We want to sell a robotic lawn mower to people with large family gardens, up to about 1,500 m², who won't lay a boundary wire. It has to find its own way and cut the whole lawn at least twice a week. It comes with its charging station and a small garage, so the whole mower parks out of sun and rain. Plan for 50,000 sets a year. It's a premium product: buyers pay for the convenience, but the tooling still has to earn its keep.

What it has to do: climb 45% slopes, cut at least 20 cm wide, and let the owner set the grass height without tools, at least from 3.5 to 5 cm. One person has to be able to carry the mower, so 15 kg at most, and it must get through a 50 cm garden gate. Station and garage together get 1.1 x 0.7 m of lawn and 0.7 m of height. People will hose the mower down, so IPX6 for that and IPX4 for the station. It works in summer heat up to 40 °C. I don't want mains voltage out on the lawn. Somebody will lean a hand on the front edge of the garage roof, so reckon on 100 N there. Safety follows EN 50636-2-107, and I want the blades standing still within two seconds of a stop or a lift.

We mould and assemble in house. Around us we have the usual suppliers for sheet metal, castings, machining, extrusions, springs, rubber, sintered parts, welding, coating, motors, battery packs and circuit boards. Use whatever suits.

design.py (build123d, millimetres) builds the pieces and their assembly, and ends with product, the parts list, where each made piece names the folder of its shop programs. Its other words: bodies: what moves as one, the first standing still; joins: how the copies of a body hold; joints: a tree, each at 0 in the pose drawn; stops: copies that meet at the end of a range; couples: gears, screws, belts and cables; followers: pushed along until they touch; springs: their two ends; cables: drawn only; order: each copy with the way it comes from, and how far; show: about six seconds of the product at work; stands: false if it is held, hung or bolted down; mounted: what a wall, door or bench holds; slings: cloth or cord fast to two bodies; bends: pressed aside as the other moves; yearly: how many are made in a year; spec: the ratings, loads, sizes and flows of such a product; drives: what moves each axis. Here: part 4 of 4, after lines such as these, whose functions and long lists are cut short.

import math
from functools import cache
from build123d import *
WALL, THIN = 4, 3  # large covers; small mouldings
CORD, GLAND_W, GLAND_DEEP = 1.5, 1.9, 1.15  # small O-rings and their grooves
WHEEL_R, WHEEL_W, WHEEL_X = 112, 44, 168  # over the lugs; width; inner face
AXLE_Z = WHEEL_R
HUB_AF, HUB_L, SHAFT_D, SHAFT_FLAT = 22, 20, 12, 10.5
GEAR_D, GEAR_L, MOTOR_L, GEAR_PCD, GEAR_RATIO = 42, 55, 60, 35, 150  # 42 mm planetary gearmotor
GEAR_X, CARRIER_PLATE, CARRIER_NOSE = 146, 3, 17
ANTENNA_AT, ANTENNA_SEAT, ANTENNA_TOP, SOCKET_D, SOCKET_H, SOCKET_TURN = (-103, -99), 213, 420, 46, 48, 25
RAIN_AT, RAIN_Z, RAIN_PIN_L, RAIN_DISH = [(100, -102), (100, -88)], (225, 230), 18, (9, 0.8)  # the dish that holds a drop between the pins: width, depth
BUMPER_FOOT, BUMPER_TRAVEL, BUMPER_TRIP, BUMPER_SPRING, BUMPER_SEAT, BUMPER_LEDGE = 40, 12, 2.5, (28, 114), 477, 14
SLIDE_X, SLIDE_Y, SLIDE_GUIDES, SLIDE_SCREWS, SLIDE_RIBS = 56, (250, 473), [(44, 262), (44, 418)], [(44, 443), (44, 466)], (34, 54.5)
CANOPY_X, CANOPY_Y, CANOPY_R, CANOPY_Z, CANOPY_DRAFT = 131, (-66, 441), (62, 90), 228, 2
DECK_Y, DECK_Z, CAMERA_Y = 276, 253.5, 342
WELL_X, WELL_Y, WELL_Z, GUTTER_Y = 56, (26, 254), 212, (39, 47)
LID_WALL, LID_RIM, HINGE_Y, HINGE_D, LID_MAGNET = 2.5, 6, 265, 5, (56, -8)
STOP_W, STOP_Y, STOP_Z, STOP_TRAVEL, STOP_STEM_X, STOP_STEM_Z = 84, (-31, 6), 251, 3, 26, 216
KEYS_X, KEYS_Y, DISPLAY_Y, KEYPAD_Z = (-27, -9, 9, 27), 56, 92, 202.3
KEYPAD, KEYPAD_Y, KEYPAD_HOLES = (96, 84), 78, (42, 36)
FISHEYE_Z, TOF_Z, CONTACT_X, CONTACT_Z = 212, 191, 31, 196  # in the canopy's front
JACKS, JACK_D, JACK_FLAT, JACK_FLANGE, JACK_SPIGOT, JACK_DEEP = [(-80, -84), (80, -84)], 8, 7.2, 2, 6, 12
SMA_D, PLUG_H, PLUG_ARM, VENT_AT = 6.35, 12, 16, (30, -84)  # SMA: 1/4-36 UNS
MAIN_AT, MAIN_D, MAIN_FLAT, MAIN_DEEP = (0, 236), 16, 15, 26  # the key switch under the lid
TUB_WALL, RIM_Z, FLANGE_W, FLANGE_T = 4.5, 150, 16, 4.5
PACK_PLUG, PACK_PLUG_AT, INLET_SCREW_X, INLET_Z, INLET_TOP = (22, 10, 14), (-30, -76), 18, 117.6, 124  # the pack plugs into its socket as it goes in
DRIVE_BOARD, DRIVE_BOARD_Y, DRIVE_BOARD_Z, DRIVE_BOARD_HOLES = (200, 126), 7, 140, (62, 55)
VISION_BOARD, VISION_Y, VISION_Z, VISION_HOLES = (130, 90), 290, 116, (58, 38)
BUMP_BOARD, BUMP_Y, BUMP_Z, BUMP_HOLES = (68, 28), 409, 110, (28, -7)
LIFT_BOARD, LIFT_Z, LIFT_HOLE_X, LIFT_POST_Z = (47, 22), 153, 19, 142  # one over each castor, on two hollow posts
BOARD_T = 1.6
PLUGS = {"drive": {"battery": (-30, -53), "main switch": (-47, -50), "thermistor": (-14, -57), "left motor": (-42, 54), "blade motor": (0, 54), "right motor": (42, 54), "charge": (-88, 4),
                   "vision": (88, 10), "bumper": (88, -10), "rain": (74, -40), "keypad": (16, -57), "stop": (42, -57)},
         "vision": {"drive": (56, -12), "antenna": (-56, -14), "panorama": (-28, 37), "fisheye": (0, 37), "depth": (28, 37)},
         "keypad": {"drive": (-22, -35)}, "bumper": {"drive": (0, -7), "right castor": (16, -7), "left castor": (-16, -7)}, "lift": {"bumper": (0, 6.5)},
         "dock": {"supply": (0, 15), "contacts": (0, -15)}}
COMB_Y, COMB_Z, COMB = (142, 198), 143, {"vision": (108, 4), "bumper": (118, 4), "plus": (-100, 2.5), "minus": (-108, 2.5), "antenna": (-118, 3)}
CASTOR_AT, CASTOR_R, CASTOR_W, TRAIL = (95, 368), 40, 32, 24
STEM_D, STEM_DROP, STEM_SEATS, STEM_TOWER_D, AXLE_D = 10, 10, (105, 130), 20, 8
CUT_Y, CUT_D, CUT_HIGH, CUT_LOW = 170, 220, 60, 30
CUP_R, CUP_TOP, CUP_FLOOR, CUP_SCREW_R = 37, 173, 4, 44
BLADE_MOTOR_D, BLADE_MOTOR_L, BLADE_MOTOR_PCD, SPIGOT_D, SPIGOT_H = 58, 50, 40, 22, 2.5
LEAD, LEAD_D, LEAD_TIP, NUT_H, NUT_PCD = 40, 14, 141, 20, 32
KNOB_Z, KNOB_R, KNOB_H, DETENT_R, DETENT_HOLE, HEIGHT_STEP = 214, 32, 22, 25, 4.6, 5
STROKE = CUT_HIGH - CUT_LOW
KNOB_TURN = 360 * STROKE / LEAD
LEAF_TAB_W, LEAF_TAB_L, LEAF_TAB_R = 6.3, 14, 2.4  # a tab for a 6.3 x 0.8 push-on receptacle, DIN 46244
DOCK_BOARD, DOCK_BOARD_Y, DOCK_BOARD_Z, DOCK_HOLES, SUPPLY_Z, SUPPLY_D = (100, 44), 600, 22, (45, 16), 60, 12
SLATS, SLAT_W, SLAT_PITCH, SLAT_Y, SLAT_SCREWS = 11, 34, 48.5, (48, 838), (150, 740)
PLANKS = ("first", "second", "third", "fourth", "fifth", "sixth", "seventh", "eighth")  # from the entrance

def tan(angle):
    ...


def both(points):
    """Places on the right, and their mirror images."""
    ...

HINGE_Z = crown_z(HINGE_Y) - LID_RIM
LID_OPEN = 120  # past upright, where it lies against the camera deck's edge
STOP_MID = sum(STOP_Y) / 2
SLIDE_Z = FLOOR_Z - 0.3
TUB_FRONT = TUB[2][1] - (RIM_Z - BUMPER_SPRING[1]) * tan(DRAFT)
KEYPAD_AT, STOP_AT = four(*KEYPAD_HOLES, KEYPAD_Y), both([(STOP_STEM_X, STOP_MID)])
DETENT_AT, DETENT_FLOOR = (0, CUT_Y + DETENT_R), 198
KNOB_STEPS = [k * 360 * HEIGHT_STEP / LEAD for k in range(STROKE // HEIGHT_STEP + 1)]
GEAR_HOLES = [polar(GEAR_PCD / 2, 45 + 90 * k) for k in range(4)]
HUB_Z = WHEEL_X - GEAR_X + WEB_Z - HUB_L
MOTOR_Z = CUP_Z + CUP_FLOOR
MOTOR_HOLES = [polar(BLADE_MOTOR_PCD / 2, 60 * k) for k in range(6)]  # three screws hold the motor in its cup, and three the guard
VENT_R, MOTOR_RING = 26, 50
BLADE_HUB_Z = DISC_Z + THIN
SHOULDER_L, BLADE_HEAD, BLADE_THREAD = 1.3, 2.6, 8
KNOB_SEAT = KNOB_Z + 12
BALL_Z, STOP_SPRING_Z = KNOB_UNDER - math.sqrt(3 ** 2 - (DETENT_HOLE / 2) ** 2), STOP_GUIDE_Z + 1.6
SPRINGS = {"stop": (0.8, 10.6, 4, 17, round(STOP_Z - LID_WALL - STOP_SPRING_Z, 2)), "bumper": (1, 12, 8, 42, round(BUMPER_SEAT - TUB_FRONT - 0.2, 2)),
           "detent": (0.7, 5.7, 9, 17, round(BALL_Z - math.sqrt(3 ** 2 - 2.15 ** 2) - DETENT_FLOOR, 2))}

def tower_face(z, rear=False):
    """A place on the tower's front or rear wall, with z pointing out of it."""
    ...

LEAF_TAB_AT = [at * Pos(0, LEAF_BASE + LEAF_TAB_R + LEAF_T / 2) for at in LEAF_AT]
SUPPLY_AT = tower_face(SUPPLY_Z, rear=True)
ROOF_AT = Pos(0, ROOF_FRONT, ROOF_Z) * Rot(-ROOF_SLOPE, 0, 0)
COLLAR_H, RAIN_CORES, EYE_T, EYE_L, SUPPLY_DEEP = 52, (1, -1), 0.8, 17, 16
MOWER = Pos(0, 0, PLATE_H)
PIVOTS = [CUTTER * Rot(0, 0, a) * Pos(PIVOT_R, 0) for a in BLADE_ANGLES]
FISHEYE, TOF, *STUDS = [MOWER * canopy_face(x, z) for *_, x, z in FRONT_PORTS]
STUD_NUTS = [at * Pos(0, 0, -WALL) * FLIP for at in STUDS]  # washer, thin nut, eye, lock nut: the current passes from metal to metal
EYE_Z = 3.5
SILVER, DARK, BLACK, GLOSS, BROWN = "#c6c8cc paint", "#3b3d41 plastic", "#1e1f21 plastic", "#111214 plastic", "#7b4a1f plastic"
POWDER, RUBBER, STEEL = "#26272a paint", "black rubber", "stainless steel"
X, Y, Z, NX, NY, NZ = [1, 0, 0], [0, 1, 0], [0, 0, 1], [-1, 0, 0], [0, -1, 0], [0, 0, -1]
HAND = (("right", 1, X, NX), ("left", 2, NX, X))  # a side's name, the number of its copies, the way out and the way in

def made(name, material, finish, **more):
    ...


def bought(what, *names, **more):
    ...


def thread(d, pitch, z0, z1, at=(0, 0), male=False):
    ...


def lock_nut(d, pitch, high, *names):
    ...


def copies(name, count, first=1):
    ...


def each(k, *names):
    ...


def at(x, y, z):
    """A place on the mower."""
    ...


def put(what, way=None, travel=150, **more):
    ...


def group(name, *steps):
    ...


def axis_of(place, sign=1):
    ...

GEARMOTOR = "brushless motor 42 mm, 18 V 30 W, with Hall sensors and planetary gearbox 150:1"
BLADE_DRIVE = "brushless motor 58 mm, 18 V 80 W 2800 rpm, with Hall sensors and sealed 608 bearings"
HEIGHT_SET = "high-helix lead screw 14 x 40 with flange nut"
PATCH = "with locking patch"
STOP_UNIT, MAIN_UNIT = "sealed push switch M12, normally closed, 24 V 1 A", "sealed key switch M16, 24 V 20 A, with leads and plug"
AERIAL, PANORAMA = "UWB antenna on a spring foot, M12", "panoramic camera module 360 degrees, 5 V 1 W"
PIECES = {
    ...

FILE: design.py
    **made("Guard", "PP-GF30", BLACK), **made("Bellows", "rubber EPDM", RUBBER), **made("Blade hub", "aluminium A380", "aluminium"), **made("Disc", "PA6-GF30", BLACK),
    **made("Blade", "stainless steel 420", STEEL), **made("Blade screw", "stainless steel 304", STEEL, threads=[thread(4, 0.7, -BLADE_THREAD, -0.7, male=True)]),
    **made("Knob", "acetal (POM)", BLACK), **made("Stop spring", "stainless steel 304", STEEL), **made("Bumper spring", "stainless steel 304", STEEL),
    **made("Detent spring", "stainless steel 304", STEEL), **made("Charging stud", "brass C260", "nickel"), **made("Rain pin", "stainless steel 304", STEEL),
    **made("Heat sink", "aluminium 6063-T6", "aluminium"),
    **{k: v for name in ("Drive", "Vision", "Keypad", "Bumper", "Lift", "Dock") for k, v in made(f"{name} board", "FR4", "green").items()},
    **made("Station plate", "PP-GF30", "#242527 plastic"), **made("Tower", "ASA", "#2b2d30 plastic"), **made("Hood", "ASA", "#34363a plastic"), **made("Marker", "ASA", "#6c6e72 plastic"),
    **made("Contact leaf", "phosphor bronze", "nickel", flexible=True),
    **made("Roof", "aluminium 5052-H32", POWDER), **made("Roof slat", "aluminium 6063-T6", "#45474b paint"), **made("Trim", "PVC", BROWN),
    **{k: v for name in ("Foot rail", "Rafter", "Cross tube", "Front post", "Middle post", "Rear post", "Brace") for k, v in made(name, "aluminium 6063-T6", POWDER).items()},
    **{k: v for side in ("Right", "Left") for place in PLANKS for k, v in made(f"{side} {place} plank", "PVC", BROWN).items()},

    **bought(GEARMOTOR, "Gearbox", material="steel", finish="steel", grams=380, threads=[thread(4, 0.7, 0, -9, p) for p in GEAR_HOLES]),
    **bought(GEARMOTOR, "Output shaft", material="steel", finish="steel", grams=110, threads=[thread(6, 1, HUB_Z + HUB_L, HUB_Z + HUB_L - 14)]),
    **bought(GEARMOTOR, "Wheel motor", material="steel", finish="zinc steel", grams=250), **bought(GEARMOTOR, "Wheel rotor", material="steel", finish="steel", grams=80),
    **bought(BLADE_DRIVE, "Blade motor", material="steel", finish="zinc steel", grams=330, threads=[thread(4, 0.7, 0, -5.5, p) for p in MOTOR_HOLES]),
    **bought(BLADE_DRIVE, "Blade rotor", material="steel", finish="steel", grams=130, threads=[thread(4, 0.7, MOTOR_Z - BLADE_HUB_Z - 0.3, MOTOR_Z - BLADE_HUB_Z - 10.3)]),
    **bought(HEIGHT_SET, "Height screw", material="stainless steel", finish=STEEL, grams=75, threads=[thread(4, 0.7, KNOB_SEAT, KNOB_SEAT - 10)]),
    **bought(HEIGHT_SET, "Height nut", material="acetal", finish="#d8c878 plastic", grams=14),
    **bought("lithium-ion battery pack 5S2P 18650 in a shrink sleeve, 18 V 5.2 Ah, with protection board, thermistor and keyed plug", "Battery", material="PVC", finish="#1c5cb8 plastic", grams=680),
    **bought("keyed battery socket, 2 contacts of 20 A and 2 signal contacts, with leads", "Battery socket", material="PA6", finish=BLACK, grams=8),
    **bought("self-adhesive foam pad 100 x 24 x 2", "Battery pad", material="foam", finish="black foam", grams=1),
    **bought("self-adhesive pressure vent 12 mm, a membrane on a PET carrier", "Vent", material="PET", finish="#e4e4de plastic"),
    **bought("vision computer module 40 x 40, 5 V 4 W", "Vision module", material="FR4", finish="nickel", grams=14),
    **bought(PANORAMA, "Panoramic camera", material="aluminium", finish="blackened steel", grams=45, threads=[thread(24, 1.5, 0, -16, male=True)]),
    **bought(PANORAMA, "Panoramic lens", material="glass", finish="chrome", grams=20),
    **bought("fisheye camera module 150 degrees, M12 barrel, 5 V 1 W", "Fisheye camera", material="aluminium", finish=GLOSS, grams=14, threads=[thread(12, 1, 0, -26, male=True)]),
    **bought("time-of-flight sensor, M12 barrel, 5 V 0.5 W", "Depth sensor", material="aluminium", finish=GLOSS, grams=9, threads=[thread(12, 1, 0, -22, male=True)]),
    **bought(AERIAL, "Antenna collar", material="aluminium", finish="chrome", grams=45, threads=[thread(12, 1, 0, -15, male=True)]),
    **bought(AERIAL, "Antenna", material="ABS", finish=BLACK, grams=35),
    **bought(STOP_UNIT, "Stop switch", material="PA6", finish=BLACK, grams=6, threads=[thread(12, 1, 0, -12, male=True)]), **bought(STOP_UNIT, "Stop plunger", material="PA6", finish=BLACK, grams=1),
    **bought(MAIN_UNIT, "Main switch", material="zinc", finish="nickel", grams=30, threads=[thread(MAIN_D, 1, 0, -12, male=True)]), **bought(MAIN_UNIT, "Main key", material="brass", finish="nickel", grams=10),
    **bought("sealed panel socket M12, 2 poles, 24 V 4 A, with leads", "Supply socket", material="brass", finish="nickel", grams=18, threads=[thread(SUPPLY_D, 1, 0, -SUPPLY_DEEP, male=True)]),
    **{k: v for name, d, pitch, socket, plug in (("Antenna", SMA_D, 0.706, "sealed SMA bulkhead socket, with MMCX lead", "SMA angle plug, on the antenna's lead"),
                                                 ("Rain", JACK_D, 1, "sealed panel socket M8, 2 poles, with lead", "angle plug M8, 2 poles, with leads and push-on contacts"))
       for k, v in (bought(socket, f"{name} jack", material="brass", finish="nickel", grams=7,
                           threads=[thread(JACK_D, 1, 0, -JACK_DEEP, male=True), thread(d, pitch, JACK_FLANGE, JACK_FLANGE + JACK_SPIGOT, male=True)])
                    | bought(plug, f"{name} plug", material="brass", finish="nickel", grams=6, threads=[thread(d, pitch, 0, JACK_SPIGOT + 0.6)])).items()},
    **bought("ring terminal M5 for 1.5 mm2, DIN 46237", "Stud eye", material="copper", finish="tin"),
    **lock_nut(12, 1, 3, "Switch nut", "Sensor nut", "Fisheye nut", "Socket nut"), **lock_nut(16, 1, 4, "Main switch nut"), **lock_nut(24, 1.5, 4, "Camera nut"), **lock_nut(8, 1, 3, "Jack nut"),
    **bought("BEARING 6801", "Axle bearing inner", "Axle bearing outer"),
    **bought("flanged plain bush 10 x 12 x 9, flange 18 x 1, of self-lubricating polymer", "Stem bush", material="acetal", finish="#55575a plastic"),
    **bought("shaft seal 12 x 22 x 4", "Shaft seal", material="rubber NBR", finish=RUBBER, grams=2), **bought("ORING 48x2", "Carrier O-ring"),
    **{k: v for d, *names in ((7, "Stem"), (8, "Stud", "Jack"), (10, "Knob"), (12, "Switch", "Sensor", "Fisheye", "Socket"), (16, "Main switch"), (24, "Camera"), (MOTOR_RING, "Motor"))
       for k, v in bought(f"ORING {d}x{CORD}", *(f"{name} O-ring" for name in names), material="rubber NBR").items()},
    **bought("bonded seal 4.5 x 7 x 1, with NBR lip", "Frame screw seal", "Gearbox screw seal", material="stainless steel", finish=STEEL),
    **bought("push-on dust cap 20 x 25", "Stem cap", material="rubber EPDM", finish=RUBBER, grams=3),
    **bought("tube plug 40 x 16", "Rail plug", material="LDPE", finish=BLACK, grams=4),
    **bought("MAGNET 6x3", "Lid magnet", "Catch magnet", "Lift magnet"), **bought("MAGNET 8x3", "Bumper magnet"), **bought("BALL 6", "Detent ball"), **bought("INSERT M4x8", "Insert"), **bought("ISO2338 8x120", "Guide rod"),
    **{k: v for what, *names in (
        ("DIN6799 8", "Stem clip"), ("DIN6799 7", "Axle clip"), ("ISO7089 M8", "Spring seat"), ("ISO7089 M5", "Stud washer"),
        ("washer ISO 7093 4.3 x 12", "Stop washer", "Hub washer"), ("washer ISO 7093 5.3 x 15", "Bumper washer"), ("washer ISO 7093 6.4 x 18", "Wheel washer"),
        ("TAPPING 4.2x16", "Cover screw", "Shell screw", "Panel screw", "Hatch screw", "Slide screw", "Tower screw", "Hood screw"),
        ("TAPPING 4.2x13", "Brace screw", "Bumper screw", "Drive board screw", "Carrier screw"), ("TAPPING 4.2x50", "Plank screw"),
        ("TAPPING 3.5x13", "Frame screw", "Cup screw", "Nut screw", "Ring screw"), ("TAPPING 3.5x9.5", "Stop screw", "Strap screw"),
        ("TAPPING 2.9x9.5", "Dock board screw", "Vision board screw", "Keypad screw", "Bumper board screw", "Lift board screw", "Socket screw"), ("TAPPING 2.9x6.5", "Slat screw"),
        ("ISO7045 M4x10", "Leaf screw"), (f"ISO7045 M4x10 {PATCH}", "Knob screw"), (f"ISO7045 M4x8 {PATCH}", "Motor screw"), (f"ISO7045 M4x12 {PATCH}", "Guard screw"), (f"ISO7045 M3x6 {PATCH}", "Sink screw"),
        (f"ISO7380 M4x8 {PATCH}", "Hub screw", "Disc screw"), (f"ISO4762 M4x10 {PATCH}", "Gearbox screw"), (f"ISO4762 M6x16 {PATCH}", "Wheel screw"),
        ("ISO4032 M4", "Leaf nut"), ("ISO7040 M5", "Stud nut"),
        ("ISO4035 M5", "Stud thin nut"), ("ISO4035 M12x1", "Antenna nut")) for k, v in bought(what, *names, material="stainless steel", finish=STEEL).items()},
    **bought("TAPPING 4.2x9.5", "Trim screw", material="stainless steel", finish="blackened steel"), **bought("TAPPING 3.5x25", "Roof screw", material="stainless steel", finish="blackened steel"),
}

BODIES = {
    "station": ["Station plate-1"],
    "chassis": [c for name, count in {
        "Tub": 1, "Main seal": 1, "Canopy": 1, "Cover screw": 18, "Shell": 1, "Shell screw": 6, "Top frame": 1, "Frame screw": 6, "Tail panel": 1, "Right skirt": 1, "Left skirt": 1,
        "Panel screw": 8, "Bumper spring": 2, "Bumper washer": 4, "Bumper screw": 4, "Catch magnet": 2, "Stop spring": 2, "Stop switch": 1, "Switch nut": 1, "Antenna socket": 1,
        "Antenna collar": 1, "Antenna": 1, "Antenna nut": 1, "Rain pin": 2, "Panoramic camera": 1, "Panoramic lens": 1, "Camera nut": 1, "Fisheye camera": 1,
        "Fisheye nut": 1, "Depth sensor": 1, "Sensor nut": 1, "Charging stud": 2, "Stud nut": 2, "Keypad board": 1, "Keypad screw": 4, "Key foil": 1, "Drive board": 1,
        "Drive board screw": 4, "Vision board": 1, "Vision board screw": 4, "Vision module": 1, "Heat sink": 1, "Sink screw": 4, "Bumper board": 1, "Bumper board screw": 2,
        "Battery": 1, "Strap": 1, "Strap screw": 2, "Hatch seal": 1, "Hatch": 1, "Hatch screw": 6, "Carrier": 2, "Carrier O-ring": 2, "Carrier screw": 6, "Gearbox": 2,
        "Wheel motor": 2, "Gearbox screw": 8, "Axle bearing outer": 2, "Shaft seal": 2, "Stem bush": 4, "Guide rod": 2, "Knob O-ring": 1, "Detent spring": 1,
        "Bellows": 1, "Bellows ring": 1, "Ring screw": 4, "Frame screw seal": 6, "Gearbox screw seal": 8, "Stem O-ring": 2, "Spring seat": 2, "Switch O-ring": 1, "Camera O-ring": 1, "Fisheye O-ring": 1,
        "Sensor O-ring": 1, "Stud O-ring": 2, "Vent": 1, "Stem cap": 2, "Battery socket": 1, "Socket screw": 2, "Battery pad": 1, "Lift board": 2, "Lift board screw": 4,
        "Main switch": 1, "Main switch O-ring": 1, "Main switch nut": 1, "Antenna jack": 1, "Rain jack": 1, "Jack O-ring": 2, "Jack nut": 2, "Antenna plug": 1, "Rain plug": 1,
        "Stud washer": 2, "Stud thin nut": 2, "Stud eye": 2}.items() for c in copies(name, count)],
    "cutter": [*each(1, "Motor cup", "Yoke", "Height nut", "Guard", "Blade motor", "Motor O-ring"), *copies("Cup screw", 4), *copies("Nut screw", 3), *copies("Motor screw", 3), *copies("Guard screw", 3)],
    "disc": [*each(1, "Blade rotor", "Blade hub", "Hub washer", "Hub screw", "Disc"), *copies("Disc screw", 3), *copies("Insert", 3), *copies("Blade screw", 3)],
    **{f"blade {k}": [f"Blade-{k}"] for k in (1, 2, 3)},
    "knob": each(1, "Knob", "Height screw", "Knob screw"), "detent": ["Detent ball-1"], "lid": ["Lid-1", *copies("Lid magnet", 2)],
    "stop button": ["Stop button-1", *copies("Stop washer", 2), *copies("Stop screw", 2)], "stop plunger": ["Stop plunger-1"], "key": ["Main key-1"],
    "bumper": ["Bumper-1", "Bumper slide-1", *copies("Slide screw", 4), *copies("Bumper magnet", 4)],
}
JOINTS = [
    {"name": "travel", "type": "turn-slide", "on": "station", "moves": "chassis", "at": at(0, 0, 0), "axis": Y, "about": Z, "range": {"slide": [-900, 0], "turn": [-180, 180]},
     "after": {"travel.slide": -900}, "loose": True},
    {"name": "height", "type": "slide", "on": "chassis", "moves": "cutter", "at": at(0, CUT_Y, CUP_TOP), "axis": Z, "range": [-STROKE, 0]},
    {"name": "knob", "type": "hinge", "on": "chassis", "moves": "knob", "at": at(0, CUT_Y, KNOB_Z), "axis": Z, "range": [0, KNOB_TURN], "holds_by": ["Detent ball-1", "Knob-1"]},
    {"name": "detent", "type": "slide", "on": "chassis", "moves": "detent", "at": at(*DETENT_AT, BALL_Z), "axis": Z, "range": [-1.3, 0]},
    {"name": "disc", "type": "hinge", "on": "cutter", "moves": "disc", "at": at(0, CUT_Y, MOTOR_Z), "axis": Z},
    *({"name": f"blade {k}", "type": "hinge", "on": "disc", "moves": f"blade {k}", "at": list((p * Pos(0, 0, CUT_HIGH)).position), "axis": Z} for k, p in enumerate(PIVOTS, 1)),
    # Its magnets hold the lid shut, and past upright its weight holds it open
    {"name": "lid", "type": "hinge", "on": "chassis", "moves": "lid", "at": at(0, HINGE_Y, HINGE_Z), "axis": NX, "range": [0, LID_OPEN], "holds_by": "hand", "after": {"travel.slide": -900}},
    {"name": "stop", "type": "slide", "on": "chassis", "moves": "stop button", "at": at(0, STOP_MID, CANOPY_Z), "axis": Z, "range": [-STOP_TRAVEL, 0]},
    {"name": "stop plunger", "type": "slide", "on": "chassis", "moves": "stop plunger", "at": at(0, STOP_MID, CANOPY_Z), "axis": Z, "range": [-4, 0]},
    {"name": "bumper", "type": "slide", "on": "chassis", "moves": "bumper", "at": at(0, SLIDE_GUIDES[1][1], SLIDE_Z), "axis": Y, "range": [-BUMPER_TRAVEL, 0]},
    {"name": "key", "type": "hinge", "on": "chassis", "moves": "key", "at": at(*MAIN_AT, WELL_Z), "axis": Z, "range": [0, 90]},
]
JOINS = [
    ["Marker-1", "Tower-1", "glue"], ["Key foil-1", "Canopy-1", "glue"], ["Hatch seal-1", "Hatch-1", "glue"], ["Vision module-1", "Vision board-1", "solder"],
    *([f"Insert-{k}", "Disc-1", "press"] for k in (1, 2, 3)),  # melted in, with their knurls
    ["Battery pad-1", "Battery-1", "glue"], ["Vent-1", "Canopy-1", "glue"], *([name, "Bumper slide-1", "press"] for name in copies("Bumper magnet", 4)),
]
# The height screw's helix and the gearboxes' teeth are not drawn
COUPLES = [{"follows": "height", "drive": "knob", "ratio": -LEAD / 360, "between": ["Height nut-1", "Height screw-1"], "unit": True}]
CASTOR_STOPS = []
DRIVEN = [{"joint": "disc", "by": ["Blade motor-1", "Blade rotor-1"], "rated": 0.28, "peak": 0.5, "speed": 6 * 2800}]
for side, k, out, _ in HAND:
    x = out[0]
    BODIES |= {f"{side} wheel": each(k, "Output shaft", "Axle bearing inner", "Wheel hub", "Wheel", "Tread", "Wheel washer", "Wheel screw", "Wheel cap"), f"{side} rotor": each(k, "Wheel rotor"),
               f"{side} castor": each(k, "Castor fork", "Castor stem", "Stem clip", "Lift magnet", "Castor axle", "Axle clip"), f"{side} roller": each(k, "Castor wheel")}
    JOINTS += [{"name": f"{side} wheel", "type": "hinge", "on": "chassis", "moves": f"{side} wheel", "at": at(x * GEAR_X, 0, AXLE_Z), "axis": NX},
               {"name": f"{side} rotor", "type": "hinge", "on": "chassis", "moves": f"{side} rotor", "at": at(x * (GEAR_X - GEAR_L), 0, AXLE_Z), "axis": NX},
               # The mower's weight keeps the stem's collar up against its bush; with no ground under it, the castor falls onto its clip
               {"name": f"{side} castor", "type": "turn-slide", "on": "chassis", "moves": f"{side} castor", "at": at(x * CASTOR_AT[0], CASTOR_AT[1], STEM_SEATS[0]), "axis": Z,
                "range": {"slide": [-STEM_DROP, 0], "turn": [-360, 360]}, "after": {"travel.slide": -900}},
               {"name": f"{side} roller", "type": "hinge", "on": f"{side} castor", "moves": f"{side} roller", "at": at(x * CASTOR_AT[0], CASTOR_AT[1] - TRAIL, CASTOR_R), "axis": NX}]
    CASTOR_STOPS += [{"joint": f"{side} castor.slide", "at": 0, "between": [f"Castor stem-{k}", f"Stem bush-{2 * k - 1}"]},
                     {"joint": f"{side} castor.slide", "at": -STEM_DROP, "between": [f"Stem clip-{k}", f"Stem bush-{2 * k}"]}]
    COUPLES.append({"follows": f"{side} rotor", "drive": f"{side} wheel", "ratio": GEAR_RATIO, "between": each(k, "Wheel rotor", "Output shaft"), "unit": True})
    DRIVEN.append({"joint": f"{side} wheel", "by": each(k, "Wheel motor", "Wheel rotor"), "rated": 4.2, "peak": 9, "speed": 240})
    # The axle bearing's inner ring slides onto its shaft and is bonded with a medium anaerobic retaining compound, so that nothing is pressed through the gearbox
    JOINS += [[*each(k, "Tread", "Wheel"), "overmould"], [*each(k, "Wheel hub", "Wheel"), "press"], [*each(k, "Wheel cap", "Wheel"), "snap"], [*each(k, "Axle bearing outer", "Carrier"), "press"],
              [*each(k, "Axle bearing inner", "Output shaft"), "glue"], [*each(k, "Shaft seal", "Carrier"), "press"], [*each(k, "Castor stem", "Castor fork"), "press"],
              [*each(k, "Stem clip", "Castor stem"), "snap"], [*each(k, "Axle clip", "Castor axle"), "snap"], [f"Rain pin-{k}", "Shell-1", "glue"],
              [f"Lid magnet-{k}", "Lid-1", "glue"], [f"Catch magnet-{k}", "Canopy-1", "glue"], [f"Stem cap-{k}", "Tub-1", "press"], [*each(k, "Rail plug", "Foot rail"), "press"],
              *([f"Stem bush-{j}", "Tub-1", "press"] for j in (2 * k - 1, 2 * k)), [*each(k, "Lift magnet", "Castor stem"), "glue"],
              *([*each(k, post, rail), "weld"] for post in ("Front post", "Middle post", "Rear post") for rail in ("Foot rail", "Rafter"))]

ROOF_UP, TOWER_OUT, CANOPY_OUT = axis_of(ROOF_AT), axis_of(tower_face(0)), axis_of(FISHEYE)
ROOF_DOWN, TOWER_IN, CANOPY_IN = axis_of(ROOF_AT, -1), axis_of(tower_face(0), -1), axis_of(FISHEYE, -1)


def drive_steps(side, k, out, way_in):
    """Bearing and seal are pressed into the bare carrier, which lies on the anvil."""
    return [group(f"{side} carrier", put(f"Carrier-{k}"), put(each(k, "Axle bearing inner", "Axle bearing outer"), out, 50), put(f"Shaft seal-{k}", out, 50)),
            group(f"{side} drive", put(each(k, "Gearbox", "Output shaft", "Wheel motor", "Wheel rotor")), put(f"@{side} carrier", out, 70),
                  *(put(copies(name, 4, 4 * k - 3), out, 50) for name in ("Gearbox screw seal", "Gearbox screw")), put(f"Carrier O-ring-{k}", way_in, 130)),
            put(f"@{side} drive", out, 160), put(copies("Carrier screw", 3, 3 * k - 2), out, 60)]


def castor_steps(side, k, out, way_in):
    return [put(f"Stem bush-{2 * k - 1}", NZ, 60), put(f"Stem bush-{2 * k}", Z, 90),
            group(f"{side} castor", put(f"Castor fork-{k}"), put(f"Castor stem-{k}", Z, 40), put(f"Lift magnet-{k}", Z, 20),
                  put(f"Castor wheel-{k}", NZ, 70), put(f"Castor axle-{k}", X, 70), put(f"Axle clip-{k}", NZ, 60)),
            put(f"@{side} castor", NZ, 90), put(f"Stem clip-{k}", path=[[0, -16, 0], [0, 0, 90]]), put(f"Stem cap-{k}", Z, 90)]


def wheel_steps(side, k, out, way_in):
    """The tread is injected round the wheel in its own mould."""
    return [group(f"{side} wheel", put(f"Wheel-{k}"), put(f"Tread-{k}", in_place="poured"), put(f"Wheel hub-{k}", way_in, 40)),
            put(f"@{side} wheel", out, 80), put(f"Wheel washer-{k}", out, 40), put(f"Wheel screw-{k}", out, 50), put(f"Wheel cap-{k}", out, 40)]


def wall_steps(side, k, out, way_in):
    return [group(f"{side} wall", put(f"Foot rail-{k}"), put(each(k, "Front post", "Middle post", "Rear post"), Z, 40), put(f"Rafter-{k}", Z, 40), put(f"Rail plug-{k}", NY, 120),
                  *(put(f"{side.title()} {place} plank-1", out, 40) for place in PLANKS), put(copies("Plank screw", 16, 16 * k - 15), way_in, 70),
                  put(f"Trim-{k}", out, 70), put(copies("Trim screw", 3, 3 * k - 2), out, 30))]


ORDER = [
    group("tower", put("Tower-1"), put("Marker-1", TOWER_OUT, 40), put(copies("Contact leaf", 2), TOWER_OUT, 40), put(copies("Leaf screw", 4), TOWER_OUT, 90), put(copies("Leaf nut", 4), TOWER_IN, 20),
          put("Socket O-ring-1", axis_of(SUPPLY_AT), 40), put("Supply socket-1", axis_of(SUPPLY_AT), 40), put("Socket nut-1", axis_of(SUPPLY_AT, -1), 20),
          put("Hood-1", Z, 240), put(copies("Hood screw", 4), NZ, 440)),
    group("station", put("Station plate-1"), put("Dock board-1", Z, 50), put(copies("Dock board screw", 4), Z, 50), put("@tower", Z, 80), put(copies("Tower screw", 4), NZ, 40)),
    put("@station"),
    *wall_steps(*HAND[0]), *wall_steps(*HAND[1]),
    group("roof", put("Roof-1"), put(copies("Roof slat", SLATS), ROOF_UP, 40), put(copies("Slat screw", 2 * SLATS), ROOF_DOWN, 30)),
    group("garage", put("@right wall"), put("Brace-1", Y, 40), put(["Brace screw-1", "Brace screw-3"], Y, 40), put("@left wall", NY, 40), put(["Brace screw-2", "Brace screw-4"], Y, 40),
          put(copies("Cross tube", 4), ROOF_UP, 40), put("@roof", ROOF_UP, 80), put(copies("Roof screw", 8), ROOF_UP, 40)),
    put("@garage", Z, 500),

    group("cutting unit", put("Motor cup-1"), put("Motor O-ring-1", Z, 130), put(each(1, "Blade motor", "Blade rotor"), Z, 130), put(copies("Motor screw", 3), NZ, 40),
          put("Yoke-1", Z, 40), put(copies("Cup screw", 4), NZ, 120), put("Height nut-1", Z, 40), put(copies("Nut screw", 3), Z, 40)),
    group("vision computer", put("Vision board-1"), put("Vision module-1", Z, 20), put("Heat sink-1", Z, 30), put(copies("Sink screw", 4), NZ, 20)),
    group("lid", put("Lid-1"), put(copies("Lid magnet", 2), NZ, 20)),
    group("cover", put("Canopy-1"), put(copies("Jack O-ring", 2), Z, 120), put(each(1, "Antenna jack", "Rain jack"), Z, 120), put(copies("Jack nut", 2), NZ, 30),
          put(["Vent-1", *copies("Catch magnet", 2)], NZ, 90), put("Main switch O-ring-1", Z, 60), put(each(1, "Main switch", "Main key"), Z, 80), put("Main switch nut-1", NZ, 90),
          put("Key foil-1", Z, 60), put("Keypad board-1", NZ, 70), put(copies("Keypad screw", 4), NZ, 70),
          put(["Switch O-ring-1", "Camera O-ring-1", *copies("Stem O-ring", 2)], Z, 40), put(["Fisheye O-ring-1", "Sensor O-ring-1", *copies("Stud O-ring", 2)], CANOPY_OUT, 40),
          put(each(1, "Stop switch", "Stop plunger"), Z, 60), put("Switch nut-1", NZ, 90), put(copies("Spring seat", 2), Z, 40), put(copies("Stop spring", 2), Z, 40), put("Stop button-1", Z, 50),
          put(copies("Stop washer", 2), NZ, 90), put(copies("Stop screw", 2), NZ, 90), put(each(1, "Panoramic camera", "Panoramic lens"), Z, 40), put("Camera nut-1", NZ, 120),
          put(["Fisheye camera-1", "Depth sensor-1", *copies("Charging stud", 2)], CANOPY_OUT, 70), put("Fisheye nut-1", CANOPY_IN, 30), put("Sensor nut-1", CANOPY_IN, 25),
          *(put(copies(name, 2), CANOPY_IN, 25) for name in ("Stud washer", "Stud thin nut", "Stud eye", "Stud nut")),
          put("Detent spring-1", Z, 70), put("Detent ball-1", Z, 60), put("Height screw-1", NZ, 100), *(put(name, Z, 60) for name in each(1, "Knob O-ring", "Knob", "Knob screw")),
          put("@lid", Z, 50), put("Top frame-1", Z, 70), put(copies("Frame screw seal", 6), NZ, 100), put(copies("Frame screw", 6), NZ, 100)),
    group("shell", put("Shell-1"), put(copies("Rain pin", 2), Z, 40), put("Antenna socket-1", Z, 40), put(each(1, "Antenna collar", "Antenna"), Z, 70), put("Antenna nut-1", NZ, 120)),
    group("slide", put("Bumper slide-1"), put(copies("Bumper magnet", 4), Z, 20)), group("bumper", put("Bumper-1"), put(copies("Bumper spring", 2), NY, 100)),
    group("disc", put("Disc-1"), put(copies("Insert", 3), Z, 20), put(copies("Blade", 3), NZ, 20), put(copies("Blade screw", 3), NZ, 20)),
    group("hatch", put("Hatch-1"), put("Hatch seal-1", Z, 20)), group("battery", put("Battery-1"), put("Battery pad-1", Z, 20)),
    group("mower", put("Tub-1"), *castor_steps(*HAND[0]), *castor_steps(*HAND[1]), *drive_steps(*HAND[0]), *drive_steps(*HAND[1]),
          put("@slide", NZ, 110), put(copies("Bumper washer", 4), NZ, 100), put(copies("Bumper screw", 4), NZ, 120),
          put("Bellows-1", Z, 140), put("Bellows ring-1", Z, 100), put(copies("Ring screw", 4), Z, 100),
          put(copies("Guide rod", 2), Z, 130), put("@cutting unit", Z, 180), put("Guard-1", NZ, 100), put(copies("Guard screw", 3), NZ, 100),
          put(copies("Lift board", 2), Z, 60), put(copies("Lift board screw", 4), Z, 60),
          put("Battery socket-1", Z, 130), put(copies("Socket screw", 2), Z, 130),
          put("Bumper board-1", Z, 130), put(copies("Bumper board screw", 2), Z, 130), put("@vision computer", Z, 130), put(copies("Vision board screw", 4), Z, 130),
          put("Drive board-1", Z, 100), put(copies("Drive board screw", 4), Z, 100), put("Main seal-1", Z, 100), put("@cover", Z, 100), put(copies("Cover screw", 18), Z, 150),
          put("@battery", NZ, 130), put("Strap-1", NZ, 70), put(copies("Strap screw", 2), NZ, 80), put("@hatch", NZ, 70), put(copies("Hatch screw", 6), NZ, 80),
          put("@shell", Z, 200), put(copies("Shell screw", 6), NZ, 220), put(each(1, "Antenna plug", "Rain plug"), path=[[0, 0, JACK_SPIGOT + 1], [0, -100, 0]]),
          put("Tail panel-1", NY, 70), put("Right skirt-1", X, 80), put("Left skirt-1", NX, 80), put(copies("Panel screw", 8), NZ, 150),
          put("@bumper", Y, 110), put(copies("Slide screw", 4), NZ, 100),
          *wheel_steps(*HAND[0]), *wheel_steps(*HAND[1]),
          put("Blade hub-1", NZ, 90), put("Hub washer-1", NZ, 80), put("Hub screw-1", NZ, 80), put("@disc", NZ, 80), put(copies("Disc screw", 3), NZ, 80)),
    put("@mower", NY, 1000),
]


def cable(d, colour, *corners, body="chassis", frame=MOWER):
    """A cable in straight runs through its corners (x, y, z[, body]), with bends of 3.5 diameters' radius."""
    points, bodies = [Vector(*c[:3]) + frame.position for c in corners], [c[3] if len(c) > 3 else body for c in corners]
    ways = [(b - a).normalized() for a, b in zip(points, points[1:])]
    through = [(bodies[0], points[0], ways[0])]
    for on, p, a, b in zip(bodies[1:], points[1:], ways, ways[1:]):
        reach = 3.5 * d * tan(a.get_angle(b) / 2)
        through += [(on, p - a * reach, a), (on, p + b * reach, b)]
    through.append((bodies[-1], points[-1], ways[-1]))
    return {"d": d, "finish": f"{colour} rubber", "through": [[on, [round(v, 2) for v in p], [round(v, 3) for v in way]] for on, p, way in through]}


BOARD_AT = {"drive": (DRIVE_BOARD_Y, DRIVE_BOARD_Z + BOARD_T), "vision": (VISION_Y, VISION_Z + BOARD_T), "keypad": (KEYPAD_Y, KEYPAD_Z - BOARD_T),
            "bumper": (BUMP_Y, BUMP_Z + BOARD_T), "lift": (CASTOR_AT[1], LIFT_Z + BOARD_T), "dock": (DOCK_BOARD_Y, DOCK_BOARD_Z + BOARD_T)}


def into(board, name, z, dx=0, dy=0):
    """The last two corners of a cable: over a plug at the height z, and in it."""
    (x, y), (middle, face) = PLUGS[board][name], BOARD_AT[board]
    return [(x + dx, middle + y + dy, z), (x + dx, middle + y + dy, face)]


def behind(place, deep, run, frame=MOWER):
    """The first two corners of a cable that leaves the back of a sensor or a stud."""
    return [tuple((place * Pos(0, 0, -d)).position - frame.position) for d in (deep, deep + run)]


def combed(name, *ys):
    """Corners of a cable's run through the combs."""
    return [(COMB[name][0], y, COMB_Z) for y in ys]


# Rails
#   18 V (15 to 21), 15 A fuse: from the battery's socket to the drive board, out through the key switch and back (plug "main switch"), to the regulators and the stop relay
#   18 V for the motors, 16 A: from the stop relay to the three bridges
#   21 V, 3 A charge: the mains charger (constant current, then constant voltage), supply socket, dock board, contact leaves, charging studs, drive board (plug "charge"), battery
#     the dock board keeps the leaves dead until its probe finds the mower; the drive board senses the dock, measures the current,
#     and opens its charge switch when the pack is full, under 0 C or over 45 C
#   12 V, 0.1 A: regulator on the drive board, to the gate drivers, and through the stop switch to the relay's coil
#   5 V, 3 A: step-down converter on the drive board, to the motors' Hall sensors, the buzzer and, through a load switch, the vision board and its cameras
#   3.3 V, 0.5 A: a regulator each on the drive and the vision board, to controller, tilt sensor, keypad, bumper and lift boards, and radios (Wi-Fi and Bluetooth, UWB, satellite)
# Loads and inputs
#   right and left wheel motor, 2 A (4.5 A peak), and their Hall sensors: a three-phase bridge each, plugs "right motor" and "left motor"
#   blade motor, 5 A (9 A peak), and its Hall sensors: the third bridge, plug "blade motor"; the bridges brake by shorting the windings
#     each bridge's current is read across a shunt of 10 milliohm by an amplifier, at 0.2 V an ampere
#   stop switch, normally closed: plug "stop", the only one of its series; it drops the relay and clears a latch, which only the start key sets again, without the controller
#   lift boards' Hall switches: to the bumper board, and on with its Hall latches to plug "bumper"; one dropped castor stops the blades, and both clear the latch
#   keys and display: plug "keypad"; rain pins: rain plug and jack, plug "rain"; the pack's thermistor: plug "thermistor"
#   panoramic camera, fisheye camera, depth sensor and, through its plug and jack, the antenna: their plugs on the vision board, which talks to the controller through "vision"
#     a buffer on the vision board brings the computer's outputs down to 3.3 V
# What hangs on the canopy or the shell has a loop, so that the cover lifts far enough to be unplugged
LEAD_Y, MOTOR_END, LEAD_Z = CUT_Y - VENT_R, GEAR_X - GEAR_L - MOTOR_L, AXLE_Z + 8
(ANTENNA_X, JACK_Y), (RAIN_X, _) = JACKS
ARM_Z, JACK_END = RIM_Z + WALL + JACK_FLANGE + PLUG_H - 3, RIM_Z + WALL - JACK_DEEP
EYE_ENDS = [behind(at * Pos(0, 0, EYE_Z + EYE_T / 2) * Rot(-90, 0, 0), EYE_L, 19) for at in STUD_NUTS]
CABLES = [
    cable(5, "red", (*PACK_PLUG_AT, INLET_TOP), (*PACK_PLUG_AT, 144.5), into("drive", "battery", 144.5)[0]),
    cable(2, "white", *((PACK_PLUG_AT[0] + 8, PACK_PLUG_AT[1], z) for z in (INLET_TOP, 131)), (4, -58.8, 136), (4, -58.8, 160), *into("drive", "thermistor", 160)),
    cable(6, "red", (*MAIN_AT, WELL_Z - MAIN_DEEP), (*MAIN_AT, 162), (-87, MAIN_AT[1], 162), (-87, 120, 162), (-70, 40, 180), *into("drive", "main switch", 180)),
    *(cable(5, "black", (s * MOTOR_END, 0, LEAD_Z), (s * 6, 0, LEAD_Z), (s * 42, 100, LEAD_Z), (s * 42, 100, 174), *into("drive", f"{side} motor", 174)) for side, s in (("right", 1), ("left", -1))),
    cable(5, "black", (0, LEAD_Y, MOTOR_Z + BLADE_MOTOR_L, "cutter"), (0, LEAD_Y, 197, "cutter"), *into("drive", "blade motor", 172)),
    cable(4, "grey", *into("vision", "drive", COMB_Z)[::-1], *combed("vision", 240, 100), (108, 50, 165), *into("drive", "vision", 165)),
    cable(4, "grey", *into("keypad", "drive", 182)[::-1], (60, 43, 182), (60, -22, 182), *into("drive", "keypad", 170)),
    cable(3, "yellow", (0, STOP_MID, CANOPY_Z - 20), (0, STOP_MID, 194), (-55, 20, 194), (-55, -36, 194), *into("drive", "stop", 194)),
    cable(4, "grey", *into("bumper", "drive", COMB_Z)[::-1], (60, 346, COMB_Z), *combed("bumper", 325, 60), (118, -3, 162), *into("drive", "bumper", 162)),
    *(cable(4, "grey", *into("lift", "bumper", 170, dx=out[0] * CASTOR_AT[0])[::-1], *into("bumper", f"{side} castor", 170)) for side, _, out, _ in HAND),
    cable(3, "white", (0, CAMERA_Y, DECK_Z - 16), (0, CAMERA_Y, 205), (-75, 335, 200), (-75, 285, 190), *into("vision", "panorama", 175)),
    cable(3, "white", *behind(FISHEYE, 26, 35), (70, 345, 205), (70, 285, 190), *into("vision", "fisheye", 172)),
    cable(3, "white", *behind(TOF, 22, 20), (95, 372, 180), (95, 305, 172), *into("vision", "depth", 160)),
    cable(3, "black", (*ANTENNA_AT, ANTENNA_SEAT + THIN - 15), (*ANTENNA_AT, 180), (-15, -110, 178), (-15, JACK_Y, ARM_Z), (ANTENNA_X + PLUG_ARM, JACK_Y, ARM_Z)),
    cable(3, "black", (ANTENNA_X, JACK_Y, JACK_END), (ANTENNA_X, JACK_Y, 128), (-112, -60, 130), *combed("antenna", -20, 210), (COMB["antenna"][0], 240, 150), *into("vision", "antenna", 150)),
    cable(2.5, "red", *EYE_ENDS[0], (CONTACT_X, 380, 160), (-55, 345, 156), *combed("plus", 290, 90), (-100, 45, 166), *into("drive", "charge", 166, dy=2)),
    cable(2.5, "black", *EYE_ENDS[1], (-CONTACT_X, 385, 160), (-70, 345, 164), *combed("minus", 290, 90), (-108, 30, 178), *into("drive", "charge", 178, dy=-2)),
    *(cable(1.5, "blue", (*p, z - RAIN_PIN_L), (*p, 182 + 2 * s), (15 - 2 * s, -105, 182 + 2 * s), (15 - 2 * s, JACK_Y + s, ARM_Z), (RAIN_X - PLUG_ARM, JACK_Y + s, ARM_Z))
      for p, z, s in zip(RAIN_AT, RAIN_Z, RAIN_CORES)),
    cable(3, "blue", (RAIN_X, JACK_Y, JACK_END), (RAIN_X, JACK_Y, 128), (108, -33, 128), (108, -33, 162), *into("drive", "rain", 162)),
    cable(4, "black", behind(SUPPLY_AT, SUPPLY_DEEP, 0, Pos())[0], *into("dock", "supply", SUPPLY_Z), body="station", frame=Pos()),
    *(cable(2.5, colour, *behind(at, LEAF_TAB_L, 25, Pos()), *into("dock", "contacts", 80, dx=s), body="station", frame=Pos()) for colour, at, s in zip(("red", "black"), LEAF_TAB_AT, (2, -2))),
]


def driven(way, turn=0):
    """The mower so far from its dock and turned by so much, with the turns that its wheels have made."""
    swing = math.radians(turn) * (WHEEL_X + WHEEL_W / 2)
    rolled = math.degrees((abs(way) + abs(math.radians(turn)) * CASTOR_AT[1]) / CASTOR_R)
    return {"travel.slide": way, "travel.turn": turn, "right wheel": round(math.degrees((way + swing) / WHEEL_R)), "left wheel": round(math.degrees((way - swing) / WHEEL_R)),
            "right roller": round(rolled), "left roller": round(rolled)}


SHOW = [{"move": {**driven(-800), "right castor.turn": 180, "left castor.turn": -180}, "seconds": 2},
        {"move": {"lid": 100}, "seconds": 0.5}, {"move": {"knob": KNOB_STEPS[4]}, "seconds": 0.7}, {"move": {"lid": 0}, "seconds": 0.4},
        {"move": {**driven(-800, 40), "right castor.turn": 90, "left castor.turn": -270, "disc": -1440}, "seconds": 1.1, "steady": True},
        {"move": {**driven(-800), "right castor.turn": 270, "left castor.turn": -90, "disc": -2880}, "seconds": 1, "steady": True},
        {"move": {**driven(-550), "right castor.turn": 360, "left castor.turn": 0, "disc": -3960}, "seconds": 0.8, "steady": True},
        {"move": {"stop": -STOP_TRAVEL, "bumper": -BUMPER_TRAVEL}, "seconds": 0.3}]

product = {
    "name": "Robotic lawn mower with charging station and garage",
    "yearly": 50000,
    "pieces": PIECES,
    "bodies": BODIES,
    "joins": JOINS,
    "joints": JOINTS,
    "couples": COUPLES,
    "drives": DRIVEN,
    "stops": [{"joint": "height", "at": 0, "between": ["Height nut-1", "Canopy-1"]}, {"joint": "height", "at": -STROKE, "between": ["Yoke-1", "Tub-1"]},
              {"joint": "lid", "at": 0, "between": ["Lid-1", "Canopy-1"]}, {"joint": "lid", "at": LID_OPEN, "between": ["Lid-1", "Canopy-1"]},
              {"joint": "stop", "at": 0, "between": ["Stop washer-1", "Canopy-1"]}, {"joint": "stop", "at": -STOP_TRAVEL, "between": ["Stop button-1", "Canopy-1"]},
              {"joint": "bumper", "at": 0, "between": ["Bumper slide-1", "Tub-1"]}, {"joint": "bumper", "at": -BUMPER_TRAVEL, "between": ["Bumper slide-1", "Tub-1"]}, *CASTOR_STOPS],
    "followers": [{"joint": "detent", "between": ["Detent ball-1", "Knob-1"], "toward": 1}, {"joint": "stop plunger", "between": ["Stop plunger-1", "Stop button-1"], "toward": 1},
                  *({"joint": f"{side} castor.slide", "between": [f"Castor wheel-{k}", "Station plate-1"], "toward": -1} for side, k, *_ in HAND)],
    "springs": [{"copy": "Detent spring-1", "from": ["chassis", at(*DETENT_AT, DETENT_FLOOR)], "to": ["detent", at(*DETENT_AT, DETENT_FLOOR + SPRINGS["detent"][4])]},
                *({"copy": f"Stop spring-{k}", "from": ["chassis", at(*p, STOP_SPRING_Z)], "to": ["stop button", at(*p, STOP_Z - LID_WALL)]} for k, p in enumerate(STOP_AT, 1)),
                *({"copy": f"Bumper spring-{k}", "from": ["chassis", at(x, TUB_FRONT + 0.2, z)], "to": ["bumper", at(x, BUMPER_SEAT, z)]} for k, (x, z) in enumerate(both([BUMPER_SPRING]), 1))],
    "slings": [["Bellows-1", "chassis", "cutter"]],  # it folds between the two; its pull is less than the cutting unit's weight
    "bends": [each(k, "Contact leaf", "Charging stud") for k in (1, 2)],
    "cables": CABLES,
    "order": ORDER,
    "show": SHOW,
    "stands": False,
    "mounted": ["Station plate-1", "Foot rail-1", "Foot rail-2"],  # pegged to the lawn through their holes; the pegs are not drawn
    "spec": {"grams": 13400 + 7400 + 18400, "volts": 18, "ip": 6},  # IPX6 holds for the mower, IPX4 for the station
}
